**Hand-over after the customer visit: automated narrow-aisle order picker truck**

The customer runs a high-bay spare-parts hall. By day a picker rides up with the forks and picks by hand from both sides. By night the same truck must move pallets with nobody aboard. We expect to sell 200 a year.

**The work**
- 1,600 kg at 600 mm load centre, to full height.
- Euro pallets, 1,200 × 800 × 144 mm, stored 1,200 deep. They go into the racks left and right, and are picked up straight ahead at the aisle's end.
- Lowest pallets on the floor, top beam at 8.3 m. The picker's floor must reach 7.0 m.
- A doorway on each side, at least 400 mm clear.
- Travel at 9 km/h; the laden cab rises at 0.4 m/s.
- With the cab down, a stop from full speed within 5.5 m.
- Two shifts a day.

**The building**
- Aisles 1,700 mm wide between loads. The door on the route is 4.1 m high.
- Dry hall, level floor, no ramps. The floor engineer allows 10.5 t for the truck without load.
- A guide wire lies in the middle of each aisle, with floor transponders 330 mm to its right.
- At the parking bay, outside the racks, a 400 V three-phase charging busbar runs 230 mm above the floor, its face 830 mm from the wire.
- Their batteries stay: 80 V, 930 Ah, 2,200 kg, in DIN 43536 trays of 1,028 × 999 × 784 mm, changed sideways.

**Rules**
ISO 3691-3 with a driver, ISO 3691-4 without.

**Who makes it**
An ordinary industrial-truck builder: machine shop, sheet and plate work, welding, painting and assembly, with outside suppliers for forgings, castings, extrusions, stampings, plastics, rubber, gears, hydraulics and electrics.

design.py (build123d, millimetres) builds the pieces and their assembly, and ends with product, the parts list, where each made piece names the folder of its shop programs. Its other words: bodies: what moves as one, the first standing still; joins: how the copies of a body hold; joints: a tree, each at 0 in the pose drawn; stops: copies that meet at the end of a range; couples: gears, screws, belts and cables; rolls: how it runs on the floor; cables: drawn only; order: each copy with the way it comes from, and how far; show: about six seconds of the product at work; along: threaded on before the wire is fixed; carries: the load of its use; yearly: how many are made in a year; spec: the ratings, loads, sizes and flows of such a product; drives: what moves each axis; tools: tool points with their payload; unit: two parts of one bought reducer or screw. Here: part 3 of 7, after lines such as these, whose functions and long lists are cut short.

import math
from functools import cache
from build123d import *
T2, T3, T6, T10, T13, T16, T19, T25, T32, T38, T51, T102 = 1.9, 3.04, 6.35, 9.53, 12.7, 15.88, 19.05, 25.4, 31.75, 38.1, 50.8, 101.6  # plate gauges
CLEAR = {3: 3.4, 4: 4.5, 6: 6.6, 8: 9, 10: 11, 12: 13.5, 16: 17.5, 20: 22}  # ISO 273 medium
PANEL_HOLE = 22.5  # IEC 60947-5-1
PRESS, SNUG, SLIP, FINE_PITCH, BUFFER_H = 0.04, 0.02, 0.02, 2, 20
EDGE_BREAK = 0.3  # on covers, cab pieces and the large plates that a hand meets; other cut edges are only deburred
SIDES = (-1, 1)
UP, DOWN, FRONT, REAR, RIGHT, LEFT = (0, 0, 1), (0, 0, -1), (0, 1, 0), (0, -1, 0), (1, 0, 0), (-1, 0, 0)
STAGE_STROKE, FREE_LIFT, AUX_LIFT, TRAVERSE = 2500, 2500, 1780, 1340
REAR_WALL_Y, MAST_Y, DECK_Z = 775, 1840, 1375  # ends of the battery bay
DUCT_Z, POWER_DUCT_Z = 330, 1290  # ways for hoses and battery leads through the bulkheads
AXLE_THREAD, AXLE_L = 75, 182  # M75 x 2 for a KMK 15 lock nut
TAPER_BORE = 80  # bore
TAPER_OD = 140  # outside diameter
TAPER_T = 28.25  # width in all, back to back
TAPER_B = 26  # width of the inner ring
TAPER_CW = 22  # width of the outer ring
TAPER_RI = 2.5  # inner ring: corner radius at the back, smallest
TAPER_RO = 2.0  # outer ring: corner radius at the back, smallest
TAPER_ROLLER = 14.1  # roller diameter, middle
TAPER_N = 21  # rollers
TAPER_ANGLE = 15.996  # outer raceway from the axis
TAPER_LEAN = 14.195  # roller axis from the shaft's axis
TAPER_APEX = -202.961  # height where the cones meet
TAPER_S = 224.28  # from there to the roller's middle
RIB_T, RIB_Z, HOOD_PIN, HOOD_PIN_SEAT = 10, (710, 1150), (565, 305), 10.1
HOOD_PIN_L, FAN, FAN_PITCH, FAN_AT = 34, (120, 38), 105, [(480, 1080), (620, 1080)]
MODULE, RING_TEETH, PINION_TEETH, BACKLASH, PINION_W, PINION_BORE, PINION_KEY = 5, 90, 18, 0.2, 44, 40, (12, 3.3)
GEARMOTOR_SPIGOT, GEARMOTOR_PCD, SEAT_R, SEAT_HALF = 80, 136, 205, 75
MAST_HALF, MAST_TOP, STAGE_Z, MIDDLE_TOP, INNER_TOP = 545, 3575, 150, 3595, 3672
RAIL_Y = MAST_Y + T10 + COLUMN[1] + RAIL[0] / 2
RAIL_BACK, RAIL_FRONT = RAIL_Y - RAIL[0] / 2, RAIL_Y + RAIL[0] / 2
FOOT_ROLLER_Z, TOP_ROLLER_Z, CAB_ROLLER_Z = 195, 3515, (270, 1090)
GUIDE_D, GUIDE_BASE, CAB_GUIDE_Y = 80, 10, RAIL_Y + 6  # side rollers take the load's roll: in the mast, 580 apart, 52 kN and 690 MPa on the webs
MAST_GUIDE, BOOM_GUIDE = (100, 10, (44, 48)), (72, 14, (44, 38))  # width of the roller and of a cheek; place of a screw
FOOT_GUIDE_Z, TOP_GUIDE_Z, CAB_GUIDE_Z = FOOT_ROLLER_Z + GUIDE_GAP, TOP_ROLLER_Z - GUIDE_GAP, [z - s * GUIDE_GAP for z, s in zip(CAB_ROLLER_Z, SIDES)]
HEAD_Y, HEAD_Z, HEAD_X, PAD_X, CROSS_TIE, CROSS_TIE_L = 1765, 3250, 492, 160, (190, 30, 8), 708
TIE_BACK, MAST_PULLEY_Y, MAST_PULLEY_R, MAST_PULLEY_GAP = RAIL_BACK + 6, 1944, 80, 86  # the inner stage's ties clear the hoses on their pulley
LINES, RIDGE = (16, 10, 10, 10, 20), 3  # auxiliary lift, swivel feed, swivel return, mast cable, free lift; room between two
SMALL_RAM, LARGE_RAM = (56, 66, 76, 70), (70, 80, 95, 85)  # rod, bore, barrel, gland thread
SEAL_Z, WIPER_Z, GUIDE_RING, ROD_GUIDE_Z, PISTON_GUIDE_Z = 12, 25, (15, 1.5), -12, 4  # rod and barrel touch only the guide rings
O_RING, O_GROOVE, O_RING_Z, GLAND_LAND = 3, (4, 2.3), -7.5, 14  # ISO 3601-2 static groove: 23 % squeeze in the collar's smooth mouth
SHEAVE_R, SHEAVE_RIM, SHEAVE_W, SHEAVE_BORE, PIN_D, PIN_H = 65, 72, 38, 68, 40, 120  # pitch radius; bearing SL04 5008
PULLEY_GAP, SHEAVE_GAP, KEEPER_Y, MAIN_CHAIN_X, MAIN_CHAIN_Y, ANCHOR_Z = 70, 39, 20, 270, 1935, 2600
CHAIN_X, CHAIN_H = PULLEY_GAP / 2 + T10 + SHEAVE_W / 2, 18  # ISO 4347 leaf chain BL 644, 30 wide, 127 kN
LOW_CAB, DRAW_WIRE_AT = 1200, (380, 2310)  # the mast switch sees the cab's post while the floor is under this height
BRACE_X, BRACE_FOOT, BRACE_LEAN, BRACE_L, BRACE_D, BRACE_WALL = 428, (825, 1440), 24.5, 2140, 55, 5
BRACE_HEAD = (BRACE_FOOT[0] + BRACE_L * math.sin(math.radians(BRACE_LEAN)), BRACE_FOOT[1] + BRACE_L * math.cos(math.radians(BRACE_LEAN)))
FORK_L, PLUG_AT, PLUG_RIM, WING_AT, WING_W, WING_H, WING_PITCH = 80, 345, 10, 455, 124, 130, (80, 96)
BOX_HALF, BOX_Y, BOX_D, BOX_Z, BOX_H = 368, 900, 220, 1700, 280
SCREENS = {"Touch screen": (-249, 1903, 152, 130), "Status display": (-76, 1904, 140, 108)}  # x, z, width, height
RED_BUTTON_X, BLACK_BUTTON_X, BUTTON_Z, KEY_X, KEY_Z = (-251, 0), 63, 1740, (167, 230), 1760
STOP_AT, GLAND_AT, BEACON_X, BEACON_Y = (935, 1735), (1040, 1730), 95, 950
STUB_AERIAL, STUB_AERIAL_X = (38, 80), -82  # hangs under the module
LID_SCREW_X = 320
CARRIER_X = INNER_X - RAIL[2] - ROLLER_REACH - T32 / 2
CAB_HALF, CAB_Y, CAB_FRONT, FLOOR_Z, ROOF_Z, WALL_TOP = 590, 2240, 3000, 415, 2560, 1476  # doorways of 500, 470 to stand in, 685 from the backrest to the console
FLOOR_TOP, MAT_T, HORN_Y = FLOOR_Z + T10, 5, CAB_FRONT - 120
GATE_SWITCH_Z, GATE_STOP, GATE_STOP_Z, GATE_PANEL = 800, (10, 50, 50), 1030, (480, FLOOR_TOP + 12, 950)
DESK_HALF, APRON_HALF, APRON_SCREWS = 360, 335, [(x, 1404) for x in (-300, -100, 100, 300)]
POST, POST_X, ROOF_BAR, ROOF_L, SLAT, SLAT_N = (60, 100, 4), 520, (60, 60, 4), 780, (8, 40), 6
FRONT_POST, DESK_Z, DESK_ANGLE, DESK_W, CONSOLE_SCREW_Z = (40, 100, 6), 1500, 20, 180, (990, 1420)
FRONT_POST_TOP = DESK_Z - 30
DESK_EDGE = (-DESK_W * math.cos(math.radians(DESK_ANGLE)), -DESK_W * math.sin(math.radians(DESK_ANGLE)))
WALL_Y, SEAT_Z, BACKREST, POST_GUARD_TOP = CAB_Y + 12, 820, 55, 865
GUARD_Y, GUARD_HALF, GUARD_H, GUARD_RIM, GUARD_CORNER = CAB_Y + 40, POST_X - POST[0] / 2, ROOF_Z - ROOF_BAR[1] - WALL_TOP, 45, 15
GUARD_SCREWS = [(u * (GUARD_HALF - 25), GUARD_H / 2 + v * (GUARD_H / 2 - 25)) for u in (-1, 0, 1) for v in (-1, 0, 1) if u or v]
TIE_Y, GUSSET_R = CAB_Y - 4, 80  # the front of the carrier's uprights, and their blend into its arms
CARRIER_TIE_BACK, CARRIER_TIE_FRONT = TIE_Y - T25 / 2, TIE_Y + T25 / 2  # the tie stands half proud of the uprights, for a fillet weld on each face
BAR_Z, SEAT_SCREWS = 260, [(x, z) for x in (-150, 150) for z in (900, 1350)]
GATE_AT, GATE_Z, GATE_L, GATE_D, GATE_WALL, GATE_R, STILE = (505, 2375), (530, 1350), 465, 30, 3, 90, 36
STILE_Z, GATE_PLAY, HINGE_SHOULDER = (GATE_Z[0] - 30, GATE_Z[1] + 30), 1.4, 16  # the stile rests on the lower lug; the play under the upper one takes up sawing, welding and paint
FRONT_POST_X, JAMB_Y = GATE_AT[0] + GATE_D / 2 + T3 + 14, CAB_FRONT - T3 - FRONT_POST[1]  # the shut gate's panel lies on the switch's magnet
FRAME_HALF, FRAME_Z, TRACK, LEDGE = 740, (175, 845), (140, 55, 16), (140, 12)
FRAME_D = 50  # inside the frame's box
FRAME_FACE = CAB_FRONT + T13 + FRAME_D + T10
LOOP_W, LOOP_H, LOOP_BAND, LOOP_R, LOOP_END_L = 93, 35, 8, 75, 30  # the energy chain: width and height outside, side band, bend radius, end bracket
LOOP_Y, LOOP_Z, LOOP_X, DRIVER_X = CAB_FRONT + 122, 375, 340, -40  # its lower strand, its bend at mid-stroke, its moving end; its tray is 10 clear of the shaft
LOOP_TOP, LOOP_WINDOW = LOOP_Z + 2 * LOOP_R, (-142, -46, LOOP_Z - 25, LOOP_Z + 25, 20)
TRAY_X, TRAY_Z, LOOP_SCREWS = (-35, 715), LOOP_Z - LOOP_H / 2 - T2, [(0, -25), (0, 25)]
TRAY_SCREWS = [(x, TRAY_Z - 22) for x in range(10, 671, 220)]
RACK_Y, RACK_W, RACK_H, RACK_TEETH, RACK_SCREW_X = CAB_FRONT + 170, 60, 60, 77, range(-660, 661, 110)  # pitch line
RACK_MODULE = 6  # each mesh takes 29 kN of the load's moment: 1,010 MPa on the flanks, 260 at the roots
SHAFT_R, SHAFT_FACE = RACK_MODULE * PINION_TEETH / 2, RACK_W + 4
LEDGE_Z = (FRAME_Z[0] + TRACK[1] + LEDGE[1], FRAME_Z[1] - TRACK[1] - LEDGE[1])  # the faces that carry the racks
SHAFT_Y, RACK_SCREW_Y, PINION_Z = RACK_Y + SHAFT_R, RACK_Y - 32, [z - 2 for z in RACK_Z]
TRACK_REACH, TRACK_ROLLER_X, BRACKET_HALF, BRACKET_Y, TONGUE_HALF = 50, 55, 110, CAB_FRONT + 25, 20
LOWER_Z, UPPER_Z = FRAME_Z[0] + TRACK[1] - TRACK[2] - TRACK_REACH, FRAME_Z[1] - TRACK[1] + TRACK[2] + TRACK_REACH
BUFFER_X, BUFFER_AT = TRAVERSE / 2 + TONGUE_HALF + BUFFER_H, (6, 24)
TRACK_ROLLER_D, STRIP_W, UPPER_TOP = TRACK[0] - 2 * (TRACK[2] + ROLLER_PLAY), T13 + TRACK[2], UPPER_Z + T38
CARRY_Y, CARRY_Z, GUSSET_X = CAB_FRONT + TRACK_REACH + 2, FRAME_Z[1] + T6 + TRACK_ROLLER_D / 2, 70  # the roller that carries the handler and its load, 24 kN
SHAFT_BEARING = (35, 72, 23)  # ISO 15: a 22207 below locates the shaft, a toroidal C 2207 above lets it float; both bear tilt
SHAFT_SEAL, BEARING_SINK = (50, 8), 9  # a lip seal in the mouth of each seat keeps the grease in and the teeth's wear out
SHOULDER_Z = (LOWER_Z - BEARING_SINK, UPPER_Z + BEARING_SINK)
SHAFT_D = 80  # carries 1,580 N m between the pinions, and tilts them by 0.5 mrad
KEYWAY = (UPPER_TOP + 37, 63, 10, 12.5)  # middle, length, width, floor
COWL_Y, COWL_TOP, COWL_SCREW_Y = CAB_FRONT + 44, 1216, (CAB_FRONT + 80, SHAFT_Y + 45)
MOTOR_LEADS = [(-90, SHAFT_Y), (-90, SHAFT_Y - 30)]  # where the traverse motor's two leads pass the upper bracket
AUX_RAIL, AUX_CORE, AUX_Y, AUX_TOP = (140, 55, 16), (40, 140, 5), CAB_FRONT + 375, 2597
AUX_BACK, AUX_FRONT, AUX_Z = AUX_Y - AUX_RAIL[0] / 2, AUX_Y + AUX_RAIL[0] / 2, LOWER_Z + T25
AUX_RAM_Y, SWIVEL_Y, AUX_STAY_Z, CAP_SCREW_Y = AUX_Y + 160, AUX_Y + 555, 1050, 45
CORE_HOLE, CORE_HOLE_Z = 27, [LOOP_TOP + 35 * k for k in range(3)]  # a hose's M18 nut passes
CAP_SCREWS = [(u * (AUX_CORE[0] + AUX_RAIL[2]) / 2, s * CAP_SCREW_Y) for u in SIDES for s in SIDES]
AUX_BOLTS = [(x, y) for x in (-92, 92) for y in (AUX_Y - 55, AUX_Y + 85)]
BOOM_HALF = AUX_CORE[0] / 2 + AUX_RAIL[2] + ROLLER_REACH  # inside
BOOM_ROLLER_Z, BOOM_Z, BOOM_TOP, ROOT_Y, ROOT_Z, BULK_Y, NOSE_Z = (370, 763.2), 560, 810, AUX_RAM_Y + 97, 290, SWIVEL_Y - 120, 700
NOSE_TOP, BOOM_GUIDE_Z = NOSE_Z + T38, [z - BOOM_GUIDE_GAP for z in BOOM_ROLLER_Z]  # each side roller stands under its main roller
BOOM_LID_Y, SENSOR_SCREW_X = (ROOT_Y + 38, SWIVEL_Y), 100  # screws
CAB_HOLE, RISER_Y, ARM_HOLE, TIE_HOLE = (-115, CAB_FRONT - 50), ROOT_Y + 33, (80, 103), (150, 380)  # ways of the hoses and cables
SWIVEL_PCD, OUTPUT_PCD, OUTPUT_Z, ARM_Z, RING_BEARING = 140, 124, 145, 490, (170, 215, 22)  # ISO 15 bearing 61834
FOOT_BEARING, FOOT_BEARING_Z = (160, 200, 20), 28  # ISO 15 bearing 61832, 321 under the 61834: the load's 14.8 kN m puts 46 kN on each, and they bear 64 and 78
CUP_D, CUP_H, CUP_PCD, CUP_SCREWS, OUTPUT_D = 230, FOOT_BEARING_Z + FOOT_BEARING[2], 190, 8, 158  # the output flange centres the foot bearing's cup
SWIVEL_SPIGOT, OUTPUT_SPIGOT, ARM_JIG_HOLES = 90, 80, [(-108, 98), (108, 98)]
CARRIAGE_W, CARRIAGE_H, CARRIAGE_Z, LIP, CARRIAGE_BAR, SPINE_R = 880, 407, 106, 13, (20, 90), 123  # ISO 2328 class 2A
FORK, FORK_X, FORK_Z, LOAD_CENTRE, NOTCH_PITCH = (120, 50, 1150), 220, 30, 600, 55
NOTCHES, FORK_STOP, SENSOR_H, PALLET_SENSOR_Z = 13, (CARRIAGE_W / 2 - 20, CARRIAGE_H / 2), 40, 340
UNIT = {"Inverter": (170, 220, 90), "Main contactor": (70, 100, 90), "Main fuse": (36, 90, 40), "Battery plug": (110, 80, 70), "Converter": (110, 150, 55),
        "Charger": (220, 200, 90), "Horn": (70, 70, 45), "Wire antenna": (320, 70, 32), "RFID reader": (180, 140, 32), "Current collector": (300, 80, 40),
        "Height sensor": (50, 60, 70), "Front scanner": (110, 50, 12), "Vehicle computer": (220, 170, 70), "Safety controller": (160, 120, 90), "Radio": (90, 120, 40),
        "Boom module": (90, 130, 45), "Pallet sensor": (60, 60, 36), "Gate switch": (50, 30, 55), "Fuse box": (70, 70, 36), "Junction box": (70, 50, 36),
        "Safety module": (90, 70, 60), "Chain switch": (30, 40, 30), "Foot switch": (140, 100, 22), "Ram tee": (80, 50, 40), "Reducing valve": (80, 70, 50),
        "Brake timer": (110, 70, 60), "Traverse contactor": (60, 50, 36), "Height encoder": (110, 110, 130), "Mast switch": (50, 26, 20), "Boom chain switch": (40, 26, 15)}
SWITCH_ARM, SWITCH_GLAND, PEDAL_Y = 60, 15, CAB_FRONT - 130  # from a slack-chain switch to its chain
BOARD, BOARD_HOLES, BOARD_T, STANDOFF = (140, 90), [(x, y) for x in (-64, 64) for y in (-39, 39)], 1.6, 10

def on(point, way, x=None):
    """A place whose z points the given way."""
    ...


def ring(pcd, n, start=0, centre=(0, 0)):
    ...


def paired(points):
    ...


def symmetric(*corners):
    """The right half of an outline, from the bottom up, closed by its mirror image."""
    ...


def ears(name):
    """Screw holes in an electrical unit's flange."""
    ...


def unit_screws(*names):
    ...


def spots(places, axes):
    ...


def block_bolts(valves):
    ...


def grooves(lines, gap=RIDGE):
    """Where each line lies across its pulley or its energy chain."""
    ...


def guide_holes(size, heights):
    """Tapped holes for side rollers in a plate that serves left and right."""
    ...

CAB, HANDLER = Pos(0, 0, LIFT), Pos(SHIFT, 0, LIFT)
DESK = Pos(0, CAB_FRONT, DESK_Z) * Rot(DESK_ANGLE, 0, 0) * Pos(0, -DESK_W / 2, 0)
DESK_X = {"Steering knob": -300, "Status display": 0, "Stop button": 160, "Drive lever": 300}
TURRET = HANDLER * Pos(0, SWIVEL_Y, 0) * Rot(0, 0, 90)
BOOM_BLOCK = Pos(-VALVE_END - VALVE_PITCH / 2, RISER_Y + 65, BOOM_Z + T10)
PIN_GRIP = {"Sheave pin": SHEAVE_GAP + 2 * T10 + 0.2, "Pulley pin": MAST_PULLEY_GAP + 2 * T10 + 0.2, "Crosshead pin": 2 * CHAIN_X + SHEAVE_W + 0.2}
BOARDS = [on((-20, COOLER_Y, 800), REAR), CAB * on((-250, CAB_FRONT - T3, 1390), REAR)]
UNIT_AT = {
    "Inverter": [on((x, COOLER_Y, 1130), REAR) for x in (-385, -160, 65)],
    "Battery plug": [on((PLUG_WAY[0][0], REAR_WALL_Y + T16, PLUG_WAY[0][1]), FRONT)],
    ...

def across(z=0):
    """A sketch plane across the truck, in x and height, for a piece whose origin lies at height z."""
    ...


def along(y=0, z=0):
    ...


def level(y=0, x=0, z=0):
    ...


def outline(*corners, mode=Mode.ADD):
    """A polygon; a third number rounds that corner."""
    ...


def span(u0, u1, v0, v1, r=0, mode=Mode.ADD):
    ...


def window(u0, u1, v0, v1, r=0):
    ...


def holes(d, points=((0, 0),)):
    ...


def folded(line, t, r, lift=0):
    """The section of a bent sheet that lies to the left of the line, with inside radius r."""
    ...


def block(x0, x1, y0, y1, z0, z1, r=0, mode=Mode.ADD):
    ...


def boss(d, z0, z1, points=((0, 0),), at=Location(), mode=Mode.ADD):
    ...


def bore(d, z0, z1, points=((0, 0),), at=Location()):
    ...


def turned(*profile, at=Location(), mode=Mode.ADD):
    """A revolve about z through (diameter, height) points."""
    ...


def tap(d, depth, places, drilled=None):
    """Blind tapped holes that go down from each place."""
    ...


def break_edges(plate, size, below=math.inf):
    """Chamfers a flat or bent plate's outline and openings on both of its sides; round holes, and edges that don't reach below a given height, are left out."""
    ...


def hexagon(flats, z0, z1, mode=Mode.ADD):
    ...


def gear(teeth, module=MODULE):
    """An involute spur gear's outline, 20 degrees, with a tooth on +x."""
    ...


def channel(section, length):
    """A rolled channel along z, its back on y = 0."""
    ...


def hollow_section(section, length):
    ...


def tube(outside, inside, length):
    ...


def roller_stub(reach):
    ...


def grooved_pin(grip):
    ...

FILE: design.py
def make_crosshead_pin():
    return grooved_pin(PIN_GRIP["Crosshead pin"])


def flanged_wheel(inside, tread, width, flange):
    rim, h = 2 * SHEAVE_RIM, width / 2
    with BuildPart() as wheel:
        turned((inside + 2, -h), (rim - 2, -h), (rim, 1 - h), (rim, flange - h), (tread, flange - h), (tread, h - flange), (rim, h - flange), (rim, h - 1), (rim - 2, h),
               (inside + 2, h), (inside, h - 1), (inside, 1 - h))
    return wheel.part


def make_chain_sheave():
    return flanged_wheel(SHEAVE_BORE - PRESS, 2 * SHEAVE_R - CHAIN_H, SHEAVE_W - 1, 3)


def grooved_pulley(radius, gap, lines):
    inside, rim, h = PIN_D + 0.3, 2 * radius + 10, (gap - 1) / 2
    with BuildPart() as pulley:
        turned((inside + 2, -h), (rim - 2, -h), (rim, 1 - h), (rim, h - 1), (rim - 2, h), (inside + 2, h), (inside, h - 1), (inside, 1 - h))
        with BuildSketch(Plane.XZ):
            for z, d in zip(grooves(lines), lines):
                SlotCenterPoint((radius + 10, z), (radius, z), d + 1)
        revolve(axis=Axis.Z, mode=Mode.SUBTRACT)
    return pulley.part


def make_hose_pulley():
    return grooved_pulley(SHEAVE_R, PULLEY_GAP, LINES[:4])


def make_mast_pulley():
    return grooved_pulley(MAST_PULLEY_R, MAST_PULLEY_GAP, LINES)


# ======== Braces and automation module
def make_lower_brace_lug():
    y, z = BRACE_FOOT
    with BuildPart() as lug:
        with BuildSketch(along(y, z)):
            outline((REAR_WALL_Y + T16, POWER_DUCT_Z), (y + 34, POWER_DUCT_Z + 40, 20), (y + 34, z + 30, 28), (REAR_WALL_Y + T16, z + 30, 28))
            holes(20.5, [BRACE_FOOT])
        extrude(amount=T19 / 2, both=True)
    return lug.part


def make_upper_brace_lug():
    y, z = BRACE_HEAD
    with BuildPart() as lug:
        with BuildSketch(along(y, z)):
            outline((y - 30, z - 30, 28), (HEAD_Y, z - 30), (HEAD_Y, MAST_TOP - 10), (HEAD_Y - 15, MAST_TOP - 10), (y - 30, z + 30, 28))
            holes(20.5, [BRACE_HEAD])
        extrude(amount=T19 / 2, both=True)
    return lug.part


def make_brace_tube():
    return tube(BRACE_D, BRACE_D - 2 * BRACE_WALL, BRACE_L - FORK_L - PLUG_AT - 2 * PLUG_RIM)


def make_brace_plug():
    d = BRACE_D - 2 * BRACE_WALL - 0.4
    with BuildPart() as plug:
        turned((20, 0), (BRACE_D - 8, 0), (BRACE_D, 4), (BRACE_D, PLUG_RIM), (d, PLUG_RIM), (d, 39), (d - 2, 40), (20, 40))
    return plug.part


def make_module_shell():
    with BuildPart() as shell:
        with BuildSketch(along()):
            folded([(BOX_D, BOX_H), (0, BOX_H), (0, 0), (BOX_D, 0)], T3, 4)
        extrude(amount=BOX_HALF, both=True)
        face = on((0, 0, -BOX_Z), REAR)
        bore(PANEL_HOLE, -T3, 0, [*((x, BUTTON_Z) for x in (*RED_BUTTON_X, BLACK_BUTTON_X)), *((x, KEY_Z) for x in KEY_X)], face)
        for x, z, w, h in SCREENS.values():
            bore(40, -T3, 0, [(x, z)], face)
            bore(CLEAR[6], -T3, 0, [(x + s * 50, z) for s in SIDES], face)
        bore(PANEL_HOLE, BOX_H - T3, BOX_H, [(s * BEACON_X, BEACON_Y - BOX_Y) for s in (-1, 0, 1)])
        bore(PANEL_HOLE, 0, T3, [(STUB_AERIAL_X, BEACON_Y - BOX_Y)])
        bore(CLEAR[6], 0, BOX_H, paired([(LID_SCREW_X, BOX_D - T16 / 2)]))
    return shell.part


def make_module_side():
    with BuildPart() as side:
        with BuildSketch(along(BOX_Y, BOX_Z)):
            span(BOX_Y + T3, BOX_Y + BOX_D, BOX_Z + T3, BOX_Z + BOX_H - T3, 4)
            holes(PANEL_HOLE, [STOP_AT, GLAND_AT])
        extrude(amount=T3 / 2, both=True)
    return side.part


def make_module_lid():  # carries the computers and sheds their heat
    with BuildPart() as lid:
        block(T3 + 0.5 - BOX_HALF, BOX_HALF - T3 - 0.5, 0, T16, T3, BOX_H - T3)
        tap(6, 12, [on((s * LID_SCREW_X, T16 / 2, z), way) for z, way in ((T3, DOWN), (BOX_H - T3, UP)) for s in SIDES])
        bore(6, -T16, 0, spots(unit_screws("Vehicle computer", "Safety controller", "Radio"), "XZ"), on((0, 0, -BOX_Z), REAR))
    return lid.part


def make_module_wing():
    with BuildPart() as wing:
        with BuildSketch():
            outline((BOX_HALF - BRACE_X, -WING_H / 2), (BOX_HALF - BRACE_X + WING_W, -WING_H / 2, 14), (BOX_HALF - BRACE_X + WING_W, WING_H / 2, 14), (BOX_HALF - BRACE_X, WING_H / 2))
            with GridLocations(*WING_PITCH, 2, 2):
                Circle(CLEAR[8] / 2, mode=Mode.SUBTRACT)
        extrude(amount=T6 / 2, both=True)
    return wing.part


def make_brace_saddle():  # stands 1 short of the wing, so that its screws squeeze the tube
    r = BRACE_D / 2
    with BuildPart() as saddle:
        with BuildSketch():
            outline(*symmetric((r + 24, 1 - r), (r + 24, r + 20, 36)))
            holes(BRACE_D)
            window(-r, r, -r, 0)
        extrude(amount=T19 / 2, both=True)
        tap(8, 16, [on((s * WING_PITCH[0] / 2, 1 - r, 0), REAR) for s in SIDES])
    return saddle.part


# ======== Cab
def make_carrier_plate():
    back, foot, top = RAIL_Y - 55, STAGE_Z + T51 + BUFFER_H, INNER_TOP - BUFFER_H - FREE_LIFT
    with BuildPart() as plate:
        with BuildSketch(along(RAIL_Y, FLOOR_Z)):
            outline((back, foot, 20), (RAIL_FRONT + 10, foot), (RAIL_FRONT + 70, FRAME_Z[0]), (CAB_FRONT, FRAME_Z[0]), (CAB_FRONT, FRAME_Z[1] - 10), (CAB_FRONT - 45, FRAME_Z[1] - 10, 20),
                    (HORN_Y, FLOOR_Z + 20), (HORN_Y, FLOOR_Z), (TIE_Y, FLOOR_Z, GUSSET_R), (TIE_Y, top), (back, top, 20))
            with Locations((CAB_GUIDE_Y, 0)):
                holes(8, guide_holes(MAST_GUIDE, CAB_GUIDE_Z))
        extrude(amount=T32 / 2, both=True)
    return plate.part


def make_carrier_tie():
    with BuildPart() as tie:
        with BuildSketch(across(FLOOR_Z)):
            span(T32 / 2 - CARRIER_X, CARRIER_X - T32 / 2, BAR_Z + T32, CAB_ROLLER_Z[1] + 50)
            holes(24, SEAT_SCREWS[::2])
            window(-70, 70, 560, 800, 60)
            holes(6, spots([CAB.inverse() * at for at in unit_screws("Chain switch")[4:]], "XZ"))
            holes(18, paired([TIE_HOLE]))
        extrude(amount=T25 / 2, both=True)
    return tie.part


def make_carrier_pan():  # closes the arms and the floor to a box, which carries the load's roll
    with BuildPart() as pan:
        with BuildSketch(level(CAB_FRONT)):
            span(T32 / 2 - CARRIER_X, CARRIER_X - T32 / 2, RAIL_FRONT + 70, CAB_FRONT)
            window(-100, 100, CAB_FRONT - 260, CAB_FRONT - 100, 60)  # hand hole
        extrude(amount=T6)
    return pan.part


def make_anchor_bar():
    with BuildPart() as bar:
        with BuildSketch():
            span(T32 / 2 - CARRIER_X, CARRIER_X - T32 / 2, 40, 200)
            holes(LARGE_RAM[2] + 24)
            window(-36, 36, 30, 85, 10)
            holes(CLEAR[20] - 1, paired([(CHAIN_X, SHEAVE_R)]))
        extrude(amount=T32)
    return bar.part


def cab_floor(half, y0, y1, t, hole):
    with BuildPart() as floor:
        with BuildSketch(level(CAB_Y)):
            span(-half, half, y0, y1, 12)
            for s in SIDES:
                window(s * CARRIER_X - T32 / 2 - 2, s * CARRIER_X + T32 / 2 + 2, HORN_Y - 2, CAB_FRONT)
                window(s * CARRIER_X - T32 / 2 - 2, s * CARRIER_X + T32 / 2 + 2, TIE_Y, TIE_Y + GUSSET_R)
            holes(hole, paired([CAB_HOLE]))
        extrude(amount=t)
    return floor.part


def make_cab_floor(edge=EDGE_BREAK):
    with BuildPart() as floor:
        add(cab_floor(CAB_HALF, TIE_Y, CAB_FRONT, T10, 50))
        with BuildSketch(level(CAB_Y)):  # the carrier's tie passes here
            span(-CARRIER_X, CARRIER_X, TIE_Y, CARRIER_TIE_FRONT)
        extrude(amount=T10, mode=Mode.SUBTRACT)
        bore(6, 0, T10, ears("Foot switch"), Pos(0, PEDAL_Y - CAB_Y))
        bore(6, 0, T10, [DRAW_WIRE_AT], Pos(0, -CAB_Y))
        break_edges(floor, edge)
    return floor.part


def make_floor_mat():  # keeps the cables off the edges of the floor's holes
    w, h, _ = UNIT["Foot switch"]
    with BuildPart() as mat:
        add(cab_floor(POST_X - 45, CAB_Y + 15, CAB_FRONT - 15, MAT_T, 40))
        with BuildSketch(level(CAB_Y - PEDAL_Y)):
            RectangleRounded(w + 40, h + 2, 5)
        extrude(amount=MAT_T, mode=Mode.SUBTRACT)
    return mat.part


def make_cab_post():
    return hollow_section(POST, ROOF_Z - ROOF_BAR[1] - FLOOR_TOP)


def make_post_guard():
    wide, high = CAB_HALF - POST_X - POST[0] / 2, POST_GUARD_TOP - FLOOR_TOP
    with BuildPart() as guard:
        with BuildSketch(across()):
            outline((0, 0), (wide, 0), (wide, high, 25), (0, high))
        extrude(amount=T13 / 2, both=True)
    return guard.part


def make_roof_beam():
    return hollow_section(ROOF_BAR, ROOF_L)


def make_roof_bar():
    return hollow_section(ROOF_BAR, 2 * POST_X - ROOF_BAR[0])


def make_roof_slat():
    with BuildPart() as slat:
        block(-SLAT[0] / 2, SLAT[0] / 2, 0, ROOF_L - 2 * ROOF_BAR[0], -SLAT[1] / 2, SLAT[1] / 2)
    return slat.part


def make_back_wall():
    with BuildPart() as wall:
        with BuildSketch(along(0, FLOOR_TOP)):
            folded([(40, WALL_TOP), (0, WALL_TOP), (0, FLOOR_TOP)], T3, 4)
        extrude(amount=POST_X - POST[0] / 2, both=True)
        bore(CLEAR[8], -T3, 0, SEAT_SCREWS, on((0, 0, -FLOOR_TOP), REAR))
        for s in SIDES:  # ways for the carrier's blends
            block(s * CARRIER_X - T32 / 2 - 2, s * CARRIER_X + T32 / 2 + 2, 0, T3, 0, 26, mode=Mode.SUBTRACT)
    return wall.part


def make_front_post():
    with BuildPart() as post:
        add(hollow_section(FRONT_POST, FRONT_POST_TOP - FLOOR_TOP))
        bore(6, 0, FRONT_POST[1], [(0, FLOOR_TOP - z) for z in CONSOLE_SCREW_Z], on((0, 0, 0), FRONT))
        bore(6, 0, FRONT_POST[1], ears("Gate switch"), on((0, 0, GATE_SWITCH_Z - FLOOR_TOP), REAR, UP))
    return post.part


def make_console(edge=EDGE_BREAK):
    with BuildPart() as console:
        with BuildSketch(along()):
            folded([(0, FRAME_Z[1] + 10 - DESK_Z), (0, 0), DESK_EDGE, (DESK_EDGE[0], DESK_EDGE[1] - 45)], T3, 4)
        extrude(amount=FRONT_POST_X + FRONT_POST[0] / 2, both=True)
        with BuildSketch(along().offset(DESK_HALF), along().offset(-CAB_HALF)):  # the desk ends short of the doorways
            outline((1, -20), (1, 10), (-DESK_W, 10), (-DESK_W, -DESK_W), (-2 * T3, -DESK_W), (-2 * T3, -20))
        extrude(amount=CAB_HALF - DESK_HALF, dir=RIGHT, mode=Mode.SUBTRACT)
        wall, desk = on((0, 0, -DESK_Z), REAR), Pos(0, -CAB_FRONT, -DESK_Z) * DESK
        bore(CLEAR[6], 0, T3, paired([(FRONT_POST_X, z) for z in CONSOLE_SCREW_Z]), wall)
        bore(3, 0, T3, spots([CAB.inverse() * BOARDS[1] * Pos(*p) for p in BOARD_HOLES], "XZ"), wall)
        bore(3, -DESK_EDGE[0] - T3, -DESK_EDGE[0], APRON_SCREWS, wall)
        bore(PANEL_HOLE, -T3, 0, [(x, 0) for x in DESK_X.values()], desk)
        bore(CLEAR[6], -T3, 0, paired([(50, 0)]), desk)
        with BuildSketch(across(DESK_Z)):  # the forks are watched through these slots, too narrow for a finger
            with Locations((0, 1130)), GridLocations(26, 0, 37, 1):
                SlotOverall(340, 8, rotation=90)
        extrude(amount=T3, mode=Mode.SUBTRACT)
        break_edges(console, edge)
    return console.part


def make_desk_apron(edge=EDGE_BREAK):  # covers the board and the backs of the controls
    y = DESK_EDGE[0] - T2
    with BuildPart() as apron:
        with BuildSketch(along()):
            folded([(y, -85), (y, -130), (y + 96, -210)], T2, 2.5)
        extrude(amount=APRON_HALF, both=True)
        bore(CLEAR[3], -DESK_EDGE[0], -y, APRON_SCREWS, on((0, 0, -DESK_Z), REAR))
        break_edges(apron, edge)
    return apron.part

def make_guard_frame():
    with BuildPart() as frame:
        with BuildSketch(across()):
            span(-GUARD_HALF, GUARD_HALF, 0, GUARD_H)
            window(GUARD_RIM - GUARD_HALF, GUARD_HALF - GUARD_RIM, GUARD_RIM, GUARD_H - GUARD_RIM, 40)
            holes(6, GUARD_SCREWS)
        extrude(amount=T6)
    return frame.part


def make_mast_guard():  # keeps hands from the chains and the stages; a fall of 900 N presses it onto its frame and bends it by 49 of the 65 that are free
    with BuildPart() as guard:
        with BuildSketch(across()):
            span(8 - GUARD_HALF, GUARD_HALF - 8, 8, GUARD_H - 8, GUARD_CORNER)
            holes(8, GUARD_SCREWS)
        extrude(amount=-T10)
    return guard.part


def make_gate_stop():
    with BuildPart() as stop:
        block(-GATE_STOP[0] / 2, GATE_STOP[0] / 2, -GATE_STOP[1], 0, 0, GATE_STOP[2])
    return stop.part


def make_gate_hoop():
    with BuildPart() as hoop:
        with BuildLine(Plane.YZ) as path:
            FilletPolyline((0, 0), (GATE_L, 0), (GATE_L, GATE_Z[1] - GATE_Z[0]), (0, GATE_Z[1] - GATE_Z[0]), radius=GATE_R)
        with BuildSketch(Plane.XZ):
            Circle(GATE_D / 2)
            holes(GATE_D - 2 * GATE_WALL)
        sweep(path=path.wire())
    return hoop.part


def make_gate_panel(edge=EDGE_BREAK):  # toe board and knee guard
    long, foot, top = GATE_PANEL
    with BuildPart() as panel:
        with BuildSketch(along()):
            span(0, long, foot, top, 15)
        extrude(amount=T3 / 2, both=True)
        break_edges(panel, edge)
    return panel.part


def make_gate_stile():
    height = STILE_Z[1] - STILE_Z[0]
    with BuildPart() as stile:
        block(-STILE / 2, STILE / 2, -STILE / 2, STILE / 2, 0, height)
        tap(10, 18, [Pos(0, 0, height), on((0, 0, 0), DOWN)])
    return stile.part


def make_gate_lug():
    with BuildPart() as lug:
        with BuildSketch():
            outline(*symmetric((20, CAB_Y + POST[1] - GATE_AT[1]), (20, 20, 15)))
            holes(12.3)
        extrude(amount=T10)
    return lug.part


# ======== Traverse frame
def make_traverse_plate(edge=EDGE_BREAK):
    with BuildPart() as plate:
        with BuildSketch(across(FRAME_Z[0])):
            span(-FRAME_HALF, FRAME_HALF, *FRAME_Z, 6)
            window(*LOOP_WINDOW)
            holes(20, paired([(FRAME_HALF - 88, FRAME_Z[1] - 205)]))  # lifting holes
            holes(6, spots([CAB.inverse() * at for at in unit_screws("Safety module", "Junction box", "Traverse contactor")[2:]], "XZ"))
        extrude(amount=-T13)
        break_edges(plate, edge)
    return plate.part


def make_traverse_rail():
    return channel(TRACK, 2 * FRAME_HALF)


def make_track_strip():
    with BuildPart() as strip:
        block(-FRAME_HALF, FRAME_HALF, 0, STRIP_W - 0.5, 0, T6)
    return strip.part


def make_rack_ledge():
    with BuildPart() as ledge:
        block(-FRAME_HALF, FRAME_HALF, 0, LEDGE[0], -LEDGE[1], 0)
        bore(10, -LEDGE[1], 0, [(x, RACK_SCREW_Y - CAB_FRONT - T13) for x in RACK_SCREW_X])
    return ledge.part


def make_frame_end():
    height = LEDGE_Z[1] - LEDGE_Z[0]
    with BuildPart() as end:
        with BuildSketch(along()):
            span(0, FRAME_D, 0, height)
        extrude(amount=T13 / 2, both=True)
    return end.part


def make_frame_front(edge=EDGE_BREAK):  # closes the frame to a box
    with BuildPart() as front:
        with BuildSketch(across(LEDGE_Z[0])):
            span(10 - FRAME_HALF, FRAME_HALF - 10, *LEDGE_Z)
            window(*LOOP_WINDOW)
            holes(6, TRAY_SCREWS)
        extrude(amount=-T10)
        break_edges(front, edge)
    return front.part


def make_loop_tray():  # carries the energy chain over the lower rack; its lip keeps it from the pinion shaft
    wide = LOOP_Y + LOOP_W / 2 + 3 - FRAME_FACE
    with BuildPart() as tray:
        with BuildSketch(along().offset(TRAY_X[0])):
            folded([(0, -35), (0, 0), (wide, 0), (wide, 30)], T2, 2.5)
        extrude(amount=TRAY_X[1] - TRAY_X[0], dir=RIGHT)
        bore(CLEAR[6], 0, T2, TRAY_SCREWS, on((0, 0, -TRAY_Z), REAR))
        bore(CLEAR[6], 0, T2, LOOP_SCREWS, Pos(-LOOP_END_L / 2, LOOP_Y - FRAME_FACE - T2))
    return tray.part


def make_buffer_ear():
    with BuildPart() as ear:
        with BuildSketch(along()):
            outline((-30, -70, 10), (0, -70), (0, 0), (20, 0), (20, 42, 8), (-30, 42, 10))
            holes(8, [BUFFER_AT])
        extrude(amount=T13 / 2, both=True)
    return ear.part


def make_rack():
    pitch, slope = math.pi * RACK_MODULE, math.tan(math.radians(20))
    gap = pitch / 4 + BACKLASH / 2
    with BuildPart() as rack:
        with BuildSketch():
            span(-FRAME_HALF + 15, FRAME_HALF - 15, RACK_MODULE - RACK_H, RACK_MODULE)
            with GridLocations(pitch, 0, RACK_TEETH - 1, 1):
                outline(*symmetric((gap - 1.25 * RACK_MODULE * slope, -1.25 * RACK_MODULE), (gap + RACK_MODULE * slope, RACK_MODULE)), mode=Mode.SUBTRACT)
            holes(CLEAR[10], [(x, RACK_SCREW_Y - RACK_Y) for x in RACK_SCREW_X])
        extrude(amount=RACK_W)
    return rack.part


# ======== Auxiliary mast
def make_auxiliary_rail():
    with BuildPart() as rail:
        add(channel(AUX_RAIL, AUX_TOP - AUX_Z))
        tap(8, 16, [Pos(s * CAP_SCREW_Y, AUX_RAIL[2] / 2, AUX_TOP - AUX_Z) for s in SIDES])
    return rail.part


def make_auxiliary_core():
    with BuildPart() as core:
        add(hollow_section(AUX_CORE, AUX_TOP - AUX_Z - 5))
        bore(CORE_HOLE, -AUX_CORE[1], AUX_CORE[1], [(0, z - AUX_Z) for z in CORE_HOLE_Z], on((0, 0, 0), REAR))
    return core.part


def make_auxiliary_cap():
    with BuildPart() as cap:
        with BuildSketch():
            RectangleRounded(AUX_CORE[0] + 2 * AUX_RAIL[1], AUX_RAIL[0], 6)
            holes(CLEAR[8], CAP_SCREWS)
        extrude(amount=T10)
    return cap.part


def make_auxiliary_foot():
    with BuildPart() as foot:
        with BuildSketch(level(AUX_Y)):
            outline(*symmetric((BRACKET_HALF, AUX_BACK - 10, 8), (BRACKET_HALF, AUX_RAM_Y - 40, 20), (50, AUX_RAM_Y + 45, 20)))
            holes(16, AUX_BOLTS)
            holes(31, [(0, AUX_RAM_Y)])
        extrude(amount=T25)
    return foot.part


def make_auxiliary_stay():
    with BuildPart() as stay:
        with BuildSketch():
            outline(*symmetric((90, AUX_FRONT - AUX_RAM_Y), (90, 0, 20)))
            Circle(SMALL_RAM[2] / 2 + 9)
            holes(SMALL_RAM[2] + 1.5)
            window(-32, 32, AUX_FRONT - AUX_RAM_Y - 10, 12 - SHEAVE_R, 8)
            holes(CLEAR[20] - 1, paired([(CHAIN_X, -SHEAVE_R)]))
        extrude(amount=T32)
    return stay.part


def make_lower_bracket():  # its tongue meets the buffers
    with BuildPart() as bracket:
        with BuildSketch(level(SHAFT_Y)):
            outline(*symmetric((TONGUE_HALF, CAB_FRONT - 10), (TONGUE_HALF, BRACKET_Y), (BRACKET_HALF, BRACKET_Y, 15), (BRACKET_HALF, AUX_RAM_Y - 40, 15)))
            holes(CLEAR[16], AUX_BOLTS)
            holes(SHAFT_BEARING[1] - 10, [(0, SHAFT_Y)])
        extrude(amount=-T38)
        bore(SHAFT_BEARING[1] - SNUG, -BEARING_SINK - SHAFT_BEARING[2], 0)
    return bracket.part


def make_bracket_stop():  # hands the lower rollers' thrust to the foot
    with BuildPart() as stop:
        block(10 - BRACKET_HALF, BRACKET_HALF - 10, -15, 0, 0, 15)
    return stop.part


def make_upper_bracket():
    notch = TRACK_ROLLER_D / 2 + 4
    with BuildPart() as bracket:
        with BuildSketch(level(SHAFT_Y)):
            outline(*symmetric((42, CARRY_Y), (notch, COWL_Y), (BRACKET_HALF, COWL_Y, 5), (BRACKET_HALF, AUX_BACK)))
            holes(SHAFT_BEARING[1] - 10, [(0, SHAFT_Y)])
            holes(10, ring(GEARMOTOR_PCD, 4, 45, (0, SHAFT_Y)))
            holes(18, MOTOR_LEADS)
        extrude(amount=T38)
        bore(SHAFT_BEARING[1] - SNUG, 0, BEARING_SINK + SHAFT_BEARING[2])
        tap(6, 14, [on((s * BRACKET_HALF, y - SHAFT_Y, T38 / 2), (s, 0, 0)) for s in SIDES for y in COWL_SCREW_Y])
    return bracket.part


def make_roller_lug():  # stands between the gussets and holds the carrying roller's stub
    with BuildPart() as lug:
        with BuildSketch(across()):
            outline(*symmetric((GUSSET_X - T10 / 2, 0), (GUSSET_X - T10 / 2, 65, 15)))
        extrude(amount=-T25)
    return lug.part


def make_bracket_gusset():
    with BuildPart() as gusset:
        with BuildSketch(along()):
            outline((CARRY_Y - AUX_BACK, 0), (0, 0), (0, 220), (-20, 220), (CARRY_Y - AUX_BACK, 50))
        extrude(amount=T10 / 2, both=True)
    return gusset.part


def make_loop_driver():  # reaches round the pinion shaft and carries the energy chain's moving end
    clear, back, end, rail = SHAFT_R + RACK_MODULE + 5, LOOP_Y - LOOP_W / 2 + 5, DRIVER_X - LOOP_END_L / 2, AUX_CORE[0] / 2 + AUX_RAIL[1]
    with BuildPart() as driver:
        with BuildSketch(level(SHAFT_Y)):
            outline((end, back, 5), (clear + 35, back, 40), (clear + 35, AUX_BACK - 25, 20), (rail, AUX_BACK), (rail - 45, AUX_BACK), (clear, SHAFT_Y + 30, 40),
                    (clear, SHAFT_Y - clear, 30), (end, SHAFT_Y - clear, 5))
            with Locations((DRIVER_X, LOOP_Y)):
                holes(CLEAR[6], LOOP_SCREWS)
        extrude(amount=T6)
    return driver.part


def make_traverse_stub():
    return roller_stub(TRACK_REACH)


def make_pinion_shaft():  # both pinions are cut on it, so that no key or groove lies where it bends
    journal, _, width = SHAFT_BEARING
    low, high, top, end = (z - SHOULDER_Z[0] for z in (*PINION_Z, SHOULDER_Z[1], UPPER_TOP + 73))
    fit, land = journal + SNUG, SHAFT_SEAL[0]
    neck = [(fit, 0, 0.8), (44, 0), (land, 4), (land, BEARING_SINK + 4), (SHAFT_D, 45)]
    z, length, wide, floor = KEYWAY
    with BuildPart() as shaft:
        with BuildSketch(Plane.XZ):
            outline(*((d / 2, *rest) for d, *rest in (
                (0, -width), (fit - 2, -width), (fit, 1 - width), *neck, *((d, top - v, *r) for d, v, *r in reversed(neck)), (fit, top + width), (journal - 2 * SLIP, top + width + 2),
                (journal - 2 * SLIP, end - 1), (journal - 2, end), (0, end))))
        revolve(axis=Axis.Z)
        with BuildSketch(level(z=low), level(z=high)):
            gear(PINION_TEETH, RACK_MODULE)
        extrude(amount=SHAFT_FACE)
        with BuildSketch(along(0, SHOULDER_Z[0] - z).offset(floor)):  # DIN 6885, for the motor
            SlotOverall(length, wide - 2 * SNUG, rotation=90)
        extrude(amount=10, mode=Mode.SUBTRACT)
    return shaft.part


COWL_LINE = symmetric((BRACKET_HALF + T2, 0), (BRACKET_HALF + T2, 250), (78, COWL_TOP - UPPER_Z))


def make_motor_cowl():
    with BuildPart() as cowl:
        with BuildSketch(across()):
            folded(COWL_LINE, T2, 20)
        extrude(amount=COWL_Y + T2 + 2 - AUX_BACK)
        bore(CLEAR[6], -200, 200, [(y - COWL_Y - T2, T38 / 2) for y in COWL_SCREW_Y], on((0, 0, 0), RIGHT))
    return cowl.part


def make_cowl_end():
    with BuildPart() as end:
        with BuildSketch(across()):
            outline(*((x, z, 20 + T2) if z else (x, T38 + 1) for x, z in COWL_LINE))
            window(-42, 42, -50, CARRY_Z + 42 - UPPER_Z, 40)  # for the carrying roller's stub
        extrude(amount=T2)
    return end.part


# ======== Boom, swivel and fork carriage
def make_boom_side():
    back = AUX_Y - 55
    with BuildPart() as side:
        with BuildSketch(along(AUX_Y, BOOM_Z)):
            outline((back, 205, 30), (ROOT_Y - 100, 205, 60), (ROOT_Y + 25, ROOT_Z - 15, 40), (ROOT_Y + 100, BOOM_Z, 80), (SWIVEL_Y + 50, BOOM_Z, 20),
                    (SWIVEL_Y + 50, 615, 20), (SWIVEL_Y + 105, NOSE_Z - 10, 20), (SWIVEL_Y + 105, BOOM_TOP, 5), (back, BOOM_TOP, 30))
            holes(6, spots([HANDLER.inverse() * at for at in unit_screws("Boom module")], "YZ"))
            with Locations((AUX_Y, 0)):
                holes(8, guide_holes(BOOM_GUIDE, BOOM_GUIDE_Z))
        extrude(amount=T25 / 2, both=True)
        tap(6, 14, [Pos(0, y - AUX_Y, BOOM_TOP - BOOM_Z) for y in BOOM_LID_Y])
    return side.part


def make_boom_root():
    with BuildPart() as wall:
        with BuildSketch(across(ROOT_Z)):
            span(-BOOM_HALF, BOOM_HALF, ROOT_Z, BOOM_TOP - 2)
            window(-30, 30, ROOT_Z + 105, ROOT_Z + 155, 15)
            holes(6, spots([HANDLER.inverse() * at for at in unit_screws("Boom chain switch")], "XZ"))
            holes(13, spots([HANDLER.inverse() * at for at in UNIT_AT["Boom chain switch"]], "XZ"))
        extrude(amount=-T13)
    return wall.part


def make_boom_bulkhead():
    with BuildPart() as wall:
        with BuildSketch(across()):
            span(-BOOM_HALF, BOOM_HALF, 0, NOSE_Z - BOOM_Z)
            window(-70, 70, 25, 105, 15)
        extrude(amount=-T13)
    return wall.part


def make_boom_floor():
    with BuildPart() as floor:
        with BuildSketch(level(ROOT_Y)):
            span(-BOOM_HALF, BOOM_HALF, ROOT_Y + T13, BULK_Y)
            window(-55, 55, ROOT_Y, RISER_Y + 12, 8)
            holes(10, spots([BOOM_BLOCK * Pos(*p) for p in block_bolts(2)], "XY"))
            holes(6, spots([HANDLER.inverse() * at for at in unit_screws("Height sensor")[2:]], "XY"))
            holes(20, spots([HANDLER.inverse() * UNIT_AT["Height sensor"][1]], "XY"))
        extrude(amount=T10)
    return floor.part


def make_boom_anchor():
    with BuildPart() as bar:
        with BuildSketch():
            outline(*symmetric((90, 24, 55), (BOOM_HALF - 6, -55), (BOOM_HALF, -55), (BOOM_HALF, ROOT_Y - AUX_RAM_Y)))  # its horns stiffen the sides
            holes(SMALL_RAM[2] + 26)
            holes(CLEAR[20] - 1, paired([(CHAIN_X, SHEAVE_R)]))
        extrude(amount=T51)
    return bar.part


def make_nose_plate():
    with BuildPart() as plate:
        with BuildSketch():
            span(-BOOM_HALF, BOOM_HALF, BULK_Y - SWIVEL_Y, 100)
            holes(SWIVEL_SPIGOT)
            holes(CLEAR[12], ring(SWIVEL_PCD, 12, 15))
        extrude(amount=T38)
        tap(6, 12, [Pos(s * SENSOR_SCREW_X, 0, T38) for s in SIDES])
    return plate.part


def make_boom_lid(edge=EDGE_BREAK):
    with BuildPart() as lid:
        with BuildSketch(along(ROOT_Y)):
            folded([(ROOT_Y, 0), (SWIVEL_Y + 106, 0), (SWIVEL_Y + 106, NOSE_Z - BOOM_TOP)], T3, 4)
        extrude(amount=BOOM_HALF + T25 + 3, both=True)
        bore(CLEAR[6], 0, T3, paired([(BOOM_HALF + T25 / 2, y - ROOT_Y) for y in BOOM_LID_Y]))
        break_edges(lid, edge)
    return lid.part


def swivel_arm(inside):
    with BuildPart() as arm:
        with BuildSketch():
            Circle(130)
            span(-130, 130, 0, SPINE_R)
            window(-130, 130, SPINE_R, 140)
            holes(inside)
            holes(12, ARM_JIG_HOLES)  # hold the two arms for welding; their seats are then bored in line
        extrude(amount=T25)
    return arm.part


def make_upper_arm():
    with BuildPart() as arm:
        add(swivel_arm(RING_BEARING[1] - 12))
        bore(RING_BEARING[1] - PRESS, T25 - RING_BEARING[2], T25)
    return arm.part


def make_lower_arm():
    with BuildPart() as arm:
        add(swivel_arm(OUTPUT_SPIGOT))
        bore(CLEAR[16], 0, T25, ring(OUTPUT_PCD, 8, 22.5))
        bore(CLEAR[10], 0, T25, ring(CUP_PCD, CUP_SCREWS))
        bore(18, 0, T25, [ARM_HOLE])
    return arm.part


def make_bearing_cup():
    pilot, seat, shoulder = OUTPUT_D, FOOT_BEARING[1] - PRESS, FOOT_BEARING[1] - 8
    with BuildPart() as cup:
        turned((pilot + 2, 0), (CUP_D - 10, 0), (CUP_D, 5), (CUP_D, CUP_H - 1), (CUP_D - 2, CUP_H), (seat + 2, CUP_H), (seat, CUP_H - 1), (seat, FOOT_BEARING_Z),
               (shoulder, FOOT_BEARING_Z), (shoulder, FOOT_BEARING_Z - 2), (pilot + 12, FOOT_BEARING_Z - 2), (pilot, FOOT_BEARING_Z - 8), (pilot, 1))  # its foot clears the spine's weld
        tap(10, 14, [on((x, y, 0), DOWN) for x, y in ring(CUP_PCD, CUP_SCREWS)])
    return cup.part


def make_carriage_spine():
    with BuildPart() as spine:
        with BuildSketch(across(OUTPUT_Z)):
            span(-150, 150, OUTPUT_Z - T25 - 10, ARM_Z + T25 + 10, 10)
            holes(6, spots([TURRET.inverse() * at for at in unit_screws("Pallet sensor")], "XZ"))
            holes(24, spots([TURRET.inverse() * UNIT_AT["Pallet sensor"][0]], "XZ"))
        extrude(amount=-T25)
    return spine.part


def make_carriage_bar():
    with BuildPart() as bar:
        block(-CARRIAGE_W / 2, CARRIAGE_W / 2, 0, CARRIAGE_BAR[0], 0, CARRIAGE_BAR[1])
    return bar.part


def make_carriage_frame(edge=EDGE_BREAK):
    with BuildPart() as frame:
        with BuildSketch(across()):
            span(-CARRIAGE_W / 2, CARRIAGE_W / 2, 0, CARRIAGE_H, 6)
            for x0, x1 in ((-380, -130), (-80, 80), (130, 380)):
                window(x0, x1, 120, CARRIAGE_H - 120, 25)
            with Locations((0, CARRIAGE_H)), GridLocations(NOTCH_PITCH, 0, NOTCHES, 1):  # for the forks' latch pins
                Rectangle(16, 20, mode=Mode.SUBTRACT)
            holes(12, paired([FORK_STOP]))  # the screws' heads keep the forks on
        extrude(amount=-T16)
        break_edges(frame, edge)
    return frame.part


# ======== Standard parts
@cache
def cap_screw(d, length):  # ISO 4762
    head, key = {3: (5.5, 2.5), 4: (7, 3), 6: (10, 5), 8: (13, 6), 10: (16, 8), 12: (18, 10), 16: (24, 14), 20: (30, 17)}[d]
    with BuildPart() as screw:
        turned((0, -length), (0.9 * d, -length), (d, 0.05 * d - length), (d, 0), (head, 0), (head, 0.9 * d), (head - 0.2 * d, d), (0, d))
        hexagon(key, 0.45 * d, d, Mode.SUBTRACT)
    return screw.part


@cache
def button_screw(d, length):  # ISO 7380
    head, high = {4: 7.6, 6: 10.5, 8: 14}[d], 0.55 * d
    with BuildPart() as screw:
        with BuildSketch(Plane.XZ):
            with BuildLine():
                Polyline((0.4 * d, high), (0, high), (0, -length), (d / 2, -length), (d / 2, 0), (head / 2, 0), (head / 2, 0.08 * d))
                RadiusArc((0.4 * d, high), (head / 2, 0.08 * d), d)
            make_face()
        revolve(axis=Axis.Z)
        hexagon({4: 2.5, 6: 4, 8: 5}[d], 0.4 * high, high, Mode.SUBTRACT)
    return screw.part


@cache
def make_guard_screw():  # ISO 7380-2 M6 x 16
    with BuildPart() as screw:
        add(Pos(0, 0, 1) * button_screw(6, 17))
        boss(13.6, 0, 1.2)
    return screw.part


@cache
def nut(d=20, flats=30, high=18):  # ISO 4032
    with BuildPart() as body:
        hexagon(flats, 0, high)
        bore(d, 0, high)
    return body.part


@cache
def make_stiff_nut():  # ISO 7040 M20
    with BuildPart() as body:
        hexagon(30, 0, 18)
        turned((0, 18), (28, 18), (24, 24), (0, 24))
        bore(20, 0, 24)
    return body.part


def make_hinge_screw():  # ISO 7379 shoulder screw
    with BuildPart() as screw:
        turned((0, -HINGE_SHOULDER - 16), (10, -HINGE_SHOULDER - 16), (10, -HINGE_SHOULDER), (12, -HINGE_SHOULDER), (12, 0), (18, 0), (18, 9), (0, 9))
        hexagon(6, 4, 9, Mode.SUBTRACT)
    return screw.part


def make_hood_pin():  # its cone finds the hood from 4 aside
    with BuildPart() as pin:
        turned((0, 0), (8.4, 0), (10, 0.8), (10, T10 + RIB_T + 2), (2.5, HOOD_PIN_L), (0, HOOD_PIN_L))
    return pin.part


def make_standoff():
    with BuildPart() as post:
        hexagon(5.5, 0, STANDOFF)
        boss(3, -3, 0)
        bore(3, 3, STANDOFF)
    return post.part


@cache
def circlip(d):  # DIN 471, 1.75 thick
    with BuildPart() as clip:
        with BuildSketch():
            with Locations((-0.8, 0)):
                Circle(d / 2 + 2.4)
            span(d / 2 - 3, d / 2 + 4.5, -8, 8, 2)
            holes(d - 2.5)
            holes(2.5, [(d / 2 + 1.5, s * 4.8) for s in SIDES])
            window(0, 30, -1.5, 1.5)
        extrude(amount=1.75)
    return clip.part


def parallel_key(length, wide):  # DIN 6885 A
    with BuildPart() as key:
        with BuildSketch(along()):
            SlotOverall(length, wide, rotation=90)
        extrude(amount=9 if wide > 12 else 8)
    return key.part


def make_earth_tag():  # DIN 46234
    with BuildPart() as tag:
        boss(12, 0, 1)
        block(0, 11, -3, 3, 0, 1)
        block(10, 18, -3, 3, 0, 6)
        bore(6.5, 0, 1)
    return tag.part


def make_end_washer():
    return tube(50, 13, 4)


def make_axle_nut():  # KMK 15
    with BuildPart() as body:
        turned((AXLE_THREAD, 0), (90, 0), (98, 2.5), (98, 13), (AXLE_THREAD, 13))
        with PolarLocations(49, 4):
            Box(7, 8, 30, mode=Mode.SUBTRACT)
    return body.part


def make_taper_outer_ring():
    slope = math.tan(math.radians(TAPER_ANGLE))
    with BuildPart() as ring:
        Cylinder(TAPER_OD / 2, TAPER_CW, align=(Align.CENTER, Align.CENTER, Align.MIN))
        fillet(ring.edges().filter_by(GeomType.CIRCLE).sort_by(Axis.Z)[0], TAPER_RO)
        Cone(0.04 - TAPER_APEX * slope, 0.04 + (TAPER_CW - TAPER_APEX) * slope, TAPER_CW, align=(Align.CENTER, Align.CENTER, Align.MIN), mode=Mode.SUBTRACT)
    return ring.part


def make_taper_inner_ring():
    half = math.radians(TAPER_ANGLE - TAPER_LEAN)  # the roller's own taper
    slope = math.tan(math.radians(TAPER_LEAN) - half)
    long = 0.68 * TAPER_B
    low, high = TAPER_T - 0.87 * TAPER_B, TAPER_T - 0.19 * TAPER_B  # the raceway lies between two ribs
    r_low, r_high = (low - TAPER_APEX) * slope + 0.05, (high - TAPER_APEX) * slope + 0.05
    cage = (TAPER_BORE + TAPER_OD) / 4 + 0.2 * TAPER_ROLLER
    flare = 0.41 * TAPER_B * math.tan(math.radians(TAPER_LEAN))
    with BuildPart() as ring:
        with Locations((0, 0, (low + high) / 2)):
            Cone(cage - flare, cage + flare, 0.82 * TAPER_B)
            Cone(cage - flare - 0.12 * TAPER_ROLLER, cage + flare - 0.12 * TAPER_ROLLER, 0.82 * TAPER_B, mode=Mode.SUBTRACT)
        with Locations(*[Rot(0, 0, 360 * k / TAPER_N) * Pos(0, 0, TAPER_APEX) * Rot(0, TAPER_LEAN, 0) * Pos(0, 0, TAPER_S) for k in range(TAPER_N)]):
            Cone((TAPER_S - long / 2) * math.tan(half), (TAPER_S + long / 2) * math.tan(half), long)
        with BuildSketch(Plane.XZ):
            Polygon((TAPER_BORE / 2, TAPER_T - TAPER_B), (r_low + 0.12 * TAPER_ROLLER, TAPER_T - TAPER_B), (r_low + 0.12 * TAPER_ROLLER, low), (r_low, low), (r_high, high),
                    (r_high + 0.35 * TAPER_ROLLER, high), (r_high + 0.35 * TAPER_ROLLER, TAPER_T), (TAPER_BORE / 2, TAPER_T), align=None)
        revolve(axis=Axis.Z)
        fillet(ring.edges().filter_by(GeomType.CIRCLE).group_by(Axis.Z)[-1].sort_by(SortBy.RADIUS)[0], TAPER_RI)
    return ring.part


def race(inside, outside, z0, z1):
    """One ring of a rolling bearing."""
    with BuildPart() as body:
        boss(outside, z0, z1)
        bore(inside, z0, z1)
        chamfer(body.edges().filter_by(GeomType.CIRCLE), 0.6)
    return body.part


def lip_seal(inside, outside, wide, squeeze=0.7):
    """Drawn free: its lip stands into the shaft."""
    with BuildPart() as seal:
        turned((inside, wide / 2), (inside - 2 * squeeze, wide / 4), (inside - 2 * squeeze, 0), (inside + 2, 0), ((inside + outside) / 2, wide / 2), (outside - 2, 0), (outside, 0), (outside, wide), (inside, wide))
    return seal.part


def wiper(rod):
    """Drawn free: its lip stands out of the gland and into the rod."""
    with BuildPart() as ring:
        turned((rod + 1.5, 0), (rod + 8, 0), (rod + 8, 5), (rod + 5, 5), (rod + 1, 8), (rod - 1, 8), (rod + 1.5, 4))
    return ring.part


def gland_ring(size):
    """An O-ring, drawn free: it stands into the collar."""
    with BuildPart() as ring:
        Torus(size[3] / 2, O_RING / 2)
    return ring.part


def guide_ring(inside, outside):
    with BuildPart() as band:
        add(tube(outside, inside, GUIDE_RING[0] - 0.2))
        block(0, outside, -1, 1, 0, GUIDE_RING[0], mode=Mode.SUBTRACT)
    return band.part


def rod_guide(size):
    return guide_ring(size[0] + 0.1, size[0] + 2 * GUIDE_RING[1])


def piston_guide(size):
    return guide_ring(size[1] - 2 * GUIDE_RING[1], size[1] - 0.1)


def grommet(hole, wall):
    with BuildPart() as bush:
        turned((hole - 7, -2), (hole + 2, -2), (hole + 4, 0), (hole, 0), (hole, wall), (hole + 2, wall), (hole - 2, wall + 3), (hole - 7, wall + 3))
    return bush.part


def tube_plug(section):  # drawn free: its ribs stand into the tube
    wide, deep, wall = section
    with BuildPart() as bung:
        for inset, r, high in ((0, 2 * wall, 4), (2 * wall - 0.6, wall, -14)):
            with BuildSketch():
                RectangleRounded(wide - inset, deep - inset, r)
            extrude(amount=high)
        with BuildSketch():
            RectangleRounded(wide - 2 * wall - 4, deep - 2 * wall - 4, wall - 2)
        extrude(amount=-14, mode=Mode.SUBTRACT)
    return bung.part


def make_hub_cap():  # drawn free: its rim stands into the hub
    with BuildPart() as cap:
        turned((TAPER_OD - 6, -8), (TAPER_OD - 1, -8), (TAPER_OD + 1.4, -6), (TAPER_OD + 1.4, 2), (TAPER_OD - 10, 6), (0, 6), (0, 3), (TAPER_OD - 12, 3), (TAPER_OD - 6, 0))
    return cap.part


def make_bearing_cap():  # drawn free: its rim stands into the bracket
    d = SHAFT_BEARING[1] - 10
    with BuildPart() as cap:
        turned((d - 4, -5), (d - 1, -5), (d + 1.2, -4), (d + 1.2, 1), (d - 1, 2), (0, 2), (0, 0), (d - 4, 0))
    return cap.part


def tyre(outside, inside, wide):  # its steel band is sold about 0.5 under the rim, and is drawn as stretched
    with BuildPart() as band:
        with BuildSketch(Plane.XZ):
            outline((inside / 2 - PRESS, 0), (outside / 2, 4, 10), (outside / 2, wide - 4, 10), (inside / 2 - PRESS, wide))
        revolve(axis=Axis.Z)
    return band.part


def buffer(d, high, thread, stud, tapped=False):
    with BuildPart() as body:
        boss(d, 0, high)
        boss(thread, -stud, 0)
        if tapped:
            bore(thread, high - 12, high)
    return body.part
